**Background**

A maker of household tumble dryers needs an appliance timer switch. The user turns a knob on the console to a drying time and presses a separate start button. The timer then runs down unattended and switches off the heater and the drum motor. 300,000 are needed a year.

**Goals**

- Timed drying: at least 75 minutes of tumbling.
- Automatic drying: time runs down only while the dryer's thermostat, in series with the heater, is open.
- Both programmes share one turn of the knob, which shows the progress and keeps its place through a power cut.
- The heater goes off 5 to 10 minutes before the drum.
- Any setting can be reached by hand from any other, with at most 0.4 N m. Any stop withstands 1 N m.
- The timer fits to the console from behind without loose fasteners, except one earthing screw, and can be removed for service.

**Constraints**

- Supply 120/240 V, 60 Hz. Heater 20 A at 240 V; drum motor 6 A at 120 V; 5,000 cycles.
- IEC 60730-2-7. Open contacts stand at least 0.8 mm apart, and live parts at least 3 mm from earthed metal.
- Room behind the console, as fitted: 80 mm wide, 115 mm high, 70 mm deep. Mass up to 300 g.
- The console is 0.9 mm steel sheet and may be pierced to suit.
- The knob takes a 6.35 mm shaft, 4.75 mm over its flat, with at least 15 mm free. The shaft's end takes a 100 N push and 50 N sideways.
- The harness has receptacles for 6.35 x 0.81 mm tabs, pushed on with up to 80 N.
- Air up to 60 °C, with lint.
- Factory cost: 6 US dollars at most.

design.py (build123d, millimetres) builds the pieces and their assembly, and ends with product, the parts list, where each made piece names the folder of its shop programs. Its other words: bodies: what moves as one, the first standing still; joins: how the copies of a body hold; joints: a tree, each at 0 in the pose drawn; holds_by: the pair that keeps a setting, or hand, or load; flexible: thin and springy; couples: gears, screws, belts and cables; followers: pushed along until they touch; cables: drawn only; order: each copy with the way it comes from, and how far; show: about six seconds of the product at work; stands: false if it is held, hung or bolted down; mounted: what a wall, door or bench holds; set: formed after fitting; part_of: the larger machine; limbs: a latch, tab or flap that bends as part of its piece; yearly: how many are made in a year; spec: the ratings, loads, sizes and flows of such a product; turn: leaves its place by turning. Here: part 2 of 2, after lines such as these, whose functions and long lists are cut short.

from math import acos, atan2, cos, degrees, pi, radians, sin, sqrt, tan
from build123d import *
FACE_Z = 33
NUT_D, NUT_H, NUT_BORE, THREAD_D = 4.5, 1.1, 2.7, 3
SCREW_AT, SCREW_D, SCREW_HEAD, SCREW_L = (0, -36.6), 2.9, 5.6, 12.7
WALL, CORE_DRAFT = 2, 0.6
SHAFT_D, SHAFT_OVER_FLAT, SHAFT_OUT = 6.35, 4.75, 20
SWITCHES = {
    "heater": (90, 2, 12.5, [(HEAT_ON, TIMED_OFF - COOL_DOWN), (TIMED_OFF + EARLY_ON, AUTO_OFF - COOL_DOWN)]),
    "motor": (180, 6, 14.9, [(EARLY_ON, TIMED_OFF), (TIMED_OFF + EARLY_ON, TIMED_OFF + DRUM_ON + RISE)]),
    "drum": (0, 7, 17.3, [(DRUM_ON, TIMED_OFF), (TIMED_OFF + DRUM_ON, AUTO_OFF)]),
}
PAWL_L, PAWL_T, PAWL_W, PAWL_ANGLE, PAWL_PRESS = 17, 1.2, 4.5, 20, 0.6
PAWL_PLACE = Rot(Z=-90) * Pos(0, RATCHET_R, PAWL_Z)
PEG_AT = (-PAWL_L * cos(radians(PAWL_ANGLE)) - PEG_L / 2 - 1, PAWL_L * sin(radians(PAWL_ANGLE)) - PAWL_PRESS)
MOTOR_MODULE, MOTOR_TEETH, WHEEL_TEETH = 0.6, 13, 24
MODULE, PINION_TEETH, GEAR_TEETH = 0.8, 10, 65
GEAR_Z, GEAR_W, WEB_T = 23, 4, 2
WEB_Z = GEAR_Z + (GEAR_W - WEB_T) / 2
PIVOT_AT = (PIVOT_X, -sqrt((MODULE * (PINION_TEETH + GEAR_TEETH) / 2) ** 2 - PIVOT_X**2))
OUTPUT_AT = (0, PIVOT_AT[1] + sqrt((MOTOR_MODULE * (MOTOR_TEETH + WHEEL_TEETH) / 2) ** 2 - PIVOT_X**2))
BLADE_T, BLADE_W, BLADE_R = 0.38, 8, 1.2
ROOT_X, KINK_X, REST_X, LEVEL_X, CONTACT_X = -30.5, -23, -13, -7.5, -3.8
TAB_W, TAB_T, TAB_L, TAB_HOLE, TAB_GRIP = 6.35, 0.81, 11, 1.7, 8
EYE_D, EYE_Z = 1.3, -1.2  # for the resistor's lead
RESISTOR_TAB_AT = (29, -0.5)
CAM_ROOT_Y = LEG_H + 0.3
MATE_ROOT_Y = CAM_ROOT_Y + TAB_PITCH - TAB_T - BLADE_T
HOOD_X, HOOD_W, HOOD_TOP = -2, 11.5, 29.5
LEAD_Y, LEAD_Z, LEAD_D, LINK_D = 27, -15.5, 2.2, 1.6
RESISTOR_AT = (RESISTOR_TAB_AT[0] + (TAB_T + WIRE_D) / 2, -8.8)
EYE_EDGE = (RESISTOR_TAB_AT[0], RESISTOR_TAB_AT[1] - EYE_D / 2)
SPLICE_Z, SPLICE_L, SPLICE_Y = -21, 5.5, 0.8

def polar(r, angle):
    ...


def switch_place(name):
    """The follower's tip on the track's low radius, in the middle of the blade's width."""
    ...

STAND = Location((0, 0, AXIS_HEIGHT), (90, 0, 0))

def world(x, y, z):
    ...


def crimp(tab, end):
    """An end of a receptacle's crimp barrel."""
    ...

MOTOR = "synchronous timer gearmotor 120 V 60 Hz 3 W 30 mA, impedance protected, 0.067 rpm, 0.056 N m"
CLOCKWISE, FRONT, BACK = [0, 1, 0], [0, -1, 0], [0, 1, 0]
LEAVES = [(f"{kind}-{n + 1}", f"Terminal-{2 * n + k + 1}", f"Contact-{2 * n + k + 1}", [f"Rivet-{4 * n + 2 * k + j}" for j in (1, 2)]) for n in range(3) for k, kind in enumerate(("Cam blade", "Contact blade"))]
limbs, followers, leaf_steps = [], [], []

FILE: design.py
for n, (name, (turn, *_)) in enumerate(SWITCHES.items()):
    for k, (role, root_y) in enumerate((("follower", CAM_ROOT_Y), ("contact", MATE_ROOT_Y))):
        leaf, tab, button, rivets = LEAVES[2 * n + k]
        out = [-sin(radians(turn)), 0, cos(radians(turn))]
        inward = [-c for c in out]
        limbs.append({"name": f"{name} {role}", "of": leaf, "with": [button], "box": [[KINK_X - 1, -1, -BLADE_W], [1, MATE_ROOT_Y + 1, BLADE_W]],
                      "at": list((STAND * switch_place(name) * Pos(KINK_X - 1, root_y)).position), "axis": FRONT, "range": [0, 3.5 if k else 6]})
        followers.append({"joint": f"{name} {role}", "between": [button, LEAVES[2 * n][2]] if k else [f"{name} {role}", "Camstack-1"], "toward": -1})
        leaf_steps += [
            {"group": f"{name} {role} set", "steps": [
                {"put": [leaf]},
                {"put": [button], "from": inward if k else out, "travel": 5},
                {"put": [tab], "from": out if k else inward, "travel": 5},
                {"put": rivets, "from": out, "travel": 5}]},
            {"put": [f"@{name} {role} set"], "from": FRONT, "travel": 50}]
pawl_root = polar(PAWL_L - 1, 180 - PAWL_ANGLE)
limbs.append({"name": "pawl", "of": "Pawl-1", "box": [[pawl_root[0], -1, -1], [1, PEG_AT[1] + 2, PAWL_W + 1]],
              "at": list((STAND * PAWL_PLACE * Pos(*pawl_root)).position), "axis": FRONT, "range": [0, 5]})
followers.append({"joint": "pawl", "between": ["pawl", "Camstack-1"], "toward": -1})

product = {
    "name": "Dryer cycle timer",
    "yearly": 300000,
    "pieces": {
        "Housing": {"folder": "housing", "material": "PBT-GF30 V0", "finish": "#4a484b plastic"},
        "Front plate": {"folder": "front_plate", "material": "galvanised steel DX51D", "finish": "zinc steel"},
        "Knob shaft": {"folder": "knob_shaft", "material": "PA6-GF30", "finish": "black plastic"},
        "Camstack": {"folder": "camstack", "material": "PBT-GF30 V0", "finish": "#6b6666 plastic"},
        "Cam gear": {"folder": "cam_gear", "material": "acetal (POM)", "finish": "white plastic"},
        "Intermediate gear": {"folder": "intermediate_gear", "material": "PA6", "finish": "#d6ceb4 plastic"},
        "Clutch spring": {"folder": "clutch_spring", "material": "stainless spring steel 301", "finish": "stainless steel", "flexible": True},
        "Pawl": {"folder": "pawl", "material": "acetal (POM)", "finish": "white plastic", "flexible": True},
        "Cam blade": {"folder": "cam_blade", "material": "phosphor bronze", "finish": "phosphor bronze", "flexible": True},
        "Contact blade": {"folder": "contact_blade", "material": "phosphor bronze", "finish": "phosphor bronze", "flexible": True},
        "Contact": {"bought": "bimetal contact rivet 4 x 0.8, shank 1.6, 0.4 of silver tin oxide on copper", "material": "copper", "finish": "silver", "grams": 0.1},
        "Terminal": {"folder": "terminal", "material": "brass C260", "finish": "brass", "set": True},
        "Rivet": {"bought": "RIVET 1.6x1.19", "material": "brass C260", "finish": "brass"},
        "Shim": {"bought": "shim ring DIN 988 13 x 19 x 1", "material": "steel", "finish": "steel", "grams": 1.2},
        "Retaining ring": {"bought": "DIN6799 10"},
        "Gearmotor": {"bought": MOTOR, "material": "steel", "finish": "zinc steel", "grams": 100},
        "Motor pinion": {"bought": MOTOR, "material": "brass", "finish": "brass", "grams": 2},
        "Front screw": {"bought": "undercut flat head tapping screw No. 4 x 1/2, cross recess", "material": "steel", "finish": "zinc steel", "grams": 0.6,
                        "threads": [{"male": True, "d": SCREW_D, "pitch": -1.1, "from": [0, 0, -1.4], "to": [0, 0, 0.3 - SCREW_L]}]},
        "Through screw": {"bought": "thread-rolling pan head screw DIN 7500 M3 x 40", "material": "steel", "finish": "zinc steel", "grams": 2.4,
                          "threads": [{"male": True, "d": THREAD_D, "pitch": -0.5, "from": [0, 0, -1], "to": [0, 0, -40]}]},
        "Spring washer": {"bought": "serrated conical spring washer NF E 25-511 Z M3", "material": "spring steel", "finish": "zinc steel", "grams": 0.1},
        "Motor screw": {"bought": "TAPPING 2.9x9.5"},
        "Receptacle": {"bought": "flag receptacle for 6.35 x 0.81 tab", "material": "brass", "finish": "brass", "grams": 0.8},
        "Piggyback receptacle": {"bought": "piggyback flag receptacle for 6.35 x 0.81 tab", "material": "brass", "finish": "brass", "grams": 1.2},
        # On 240 V the resistor leaves the motor 118 V and takes 3.9 W
        "Resistor": {"bought": "wirewound resistor 4.5 kohm 5 W, 4.8 x 12.7", "material": "ceramic", "finish": "white paint", "grams": 0.8},
        "Splice": {"bought": "crimp splice 0.5 mm2", "material": "brass", "finish": "brass", "grams": 0.1},
    },
    "bodies": {
        "frame": ["Housing-1"],
        "motor pinion": ["Motor pinion-1"],
        "intermediate": ["Intermediate gear-1"],
        "cam gear": ["Cam gear-1"],
        "cams": ["Camstack-1", "Knob shaft-1", "Clutch spring-1", "Shim-1", "Retaining ring-1"],
    },
    "joins": [
        *[[f"Terminal-{n}", "Housing-1", "stake"] for n in range(1, 8)],
        ["Knob shaft-1", "Camstack-1", "press"],
        ["Pawl-1", "Housing-1", "press"],
        *[[button, leaf, "stake"] for leaf, _, button, _ in LEAVES],
        # A receptacle grips with sprung curls and a detent in the tab's hole, and pulls off again
        ["Receptacle-1", "Terminal-4", "press"],
        ["Piggyback receptacle-1", "Terminal-6", "press"],
        ["Resistor-1", "Terminal-7", "solder"],
        ["Splice-1", "Resistor-1", "crimp"],
    ],
    "joints": [
        # The motor turns one way only, and its gearing holds the train while the knob is set
        {"name": "motor", "type": "hinge", "on": "frame", "moves": "motor pinion", "at": world(*OUTPUT_AT, WALL), "axis": CLOCKWISE, "holds_by": ["Gearmotor-1", "Motor pinion-1"]},
        {"name": "intermediate", "type": "hinge", "on": "frame", "moves": "intermediate", "at": world(*PIVOT_AT, GEAR_Z), "axis": CLOCKWISE},
        {"name": "run", "type": "hinge", "on": "frame", "moves": "cam gear", "at": world(0, 0, WEB_Z), "axis": CLOCKWISE},
        # The pawl lets the knob go clockwise only
        {"name": "knob", "type": "hinge", "on": "cam gear", "moves": "cams", "at": world(0, 0, WEB_Z), "axis": CLOCKWISE, "holds_by": ["Clutch spring-1", "Cam gear-1"]},
    ],
    "couples": [
        {"follows": "intermediate", "drive": "motor", "ratio": -MOTOR_TEETH / WHEEL_TEETH, "between": ["Intermediate gear-1", "Motor pinion-1"]},
        {"follows": "run", "drive": "intermediate", "ratio": -PINION_TEETH / GEAR_TEETH, "between": ["Cam gear-1", "Intermediate gear-1"]},
    ],
    "limbs": limbs,
    "followers": followers,
    # The harness brings the line to Terminal-1 and -5 and neutral to -3. It takes the heater's thermostat from -2 and the drum motor
    # from the piggyback on -6, and joins -7 to the heater behind its thermostat. The leads are PVC and the resistor's link is silicone
    "cables": [
        {"d": LEAD_D, "finish": "black rubber", "through": [
            ["frame", world(HOOD_X - HOOD_W / 2, LEAD_Y, LEAD_Z), [-1, 0, 0]],
            ["frame", world(-17, 29.2, -14.5), [-1, -0.2, 0.2]],
            ["frame", world(-27, 29.5, -8), [0, -1, -0.1]],
            ["frame", crimp(1, 1), [1, 0, 0]]]},
        {"d": LEAD_D, "finish": "black rubber", "through": [
            ["frame", world(HOOD_X + HOOD_W / 2, LEAD_Y, LEAD_Z), [1, 0, 0]],
            ["frame", world(12, 28, -16), [1, 0.2, 0]],
            ["frame", world(17, 16, -21.5), [-0.1, 0, -1]],
            ["frame", world(11, -18, -21.5), [-0.1, -0.1, -1]],
            ["frame", crimp(0, 0), [1, 0, 0]]]},
        {"d": LINK_D, "finish": "black rubber", "through": [
            ["frame", crimp(0, 1), [1, 0, 0]],
            ["frame", world(24, -22, -15), [-0.4, 0.4, 1]],
            ["frame", world(21, -12, -20.5), [0, 0.2, 1]],
            ["frame", world(RESISTOR_AT[0] - SPLICE_L, RESISTOR_AT[1] + SPLICE_Y, SPLICE_Z), [1, 0, 0]]]},
    ],
    "order": [
        {"put": ["Housing-1"]},
        {"put": ["Intermediate gear-1"], "from": FRONT, "travel": 40},
        *leaf_steps,
        {"put": ["Terminal-7", "Pawl-1"], "from": FRONT, "travel": 50},
        {"group": "cam set", "steps": [
            {"put": ["Camstack-1"]},
            {"put": ["Cam gear-1"], "from": FRONT, "travel": 20},
            {"put": ["Clutch spring-1"], "from": FRONT, "travel": 15},
            {"put": ["Shim-1"], "from": FRONT, "travel": 15},
            {"put": ["Retaining ring-1"], "from": [1, 0, -1], "travel": 20},
            {"put": ["Knob shaft-1"], "from": BACK, "travel": 55}]},
        # Four pins of the assembly nest rise through the floor and hold the cam blades and the pawl aside; the set goes in at Off
        {"put": ["@cam set"], "from": FRONT, "travel": 40},
        {"put": ["Front plate-1"], "from": FRONT, "travel": 30},
        {"put": ["Front screw-1"], "from": FRONT, "travel": 20},
        {"put": ["Gearmotor-1", "Motor pinion-1"], "from": BACK, "travel": 25},
        {"put": ["Spring washer-1"], "from": BACK, "travel": 25},
        {"put": ["Through screw-1", "Motor screw-1"], "from": BACK, "travel": 55},
        {"put": ["Receptacle-1", "Piggyback receptacle-1"], "from": BACK, "travel": 25},
        {"put": ["Resistor-1"], "turn": {"at": world(*EYE_EDGE, EYE_Z), "axis": FRONT, "angle": 90}, "from": [1, 0, 0], "travel": 15},
        {"put": ["Splice-1"], "from": BACK, "travel": 10},
    ],
    "show": [
        {"move": {"knob": 120}, "seconds": 1.5},
        {"move": {"motor": 936}, "seconds": 3.5, "steady": True},
        {"move": {"knob": 282}, "seconds": 1.5},
    ],
    "stands": False,
    "mounted": ["Front plate-1"],
    "part_of": "tumble dryer",
    # Volts and watts are the timer motor's; the loads are a hand on the knob and a receptacle pushed on its tab
    "spec": {"size": [70, 78.5, 104], "grams": 235, "volts": 120, "watts": 3, "loads": [
        {"joint": "knob", "newton_metres": 0.25},
        {"on": "Knob shaft-1", "newtons": 100, "way": BACK, "at": world(0, 0, FACE_Z + SHAFT_OUT)},
        {"on": "Knob shaft-1", "newtons": 50, "way": [0, 0, -1], "at": world(0, 0, FACE_Z + SHAFT_OUT)},
        {"on": "Terminal-7", "newtons": 80, "way": FRONT, "at": world(*RESISTOR_TAB_AT, -TAB_L)}]},
}
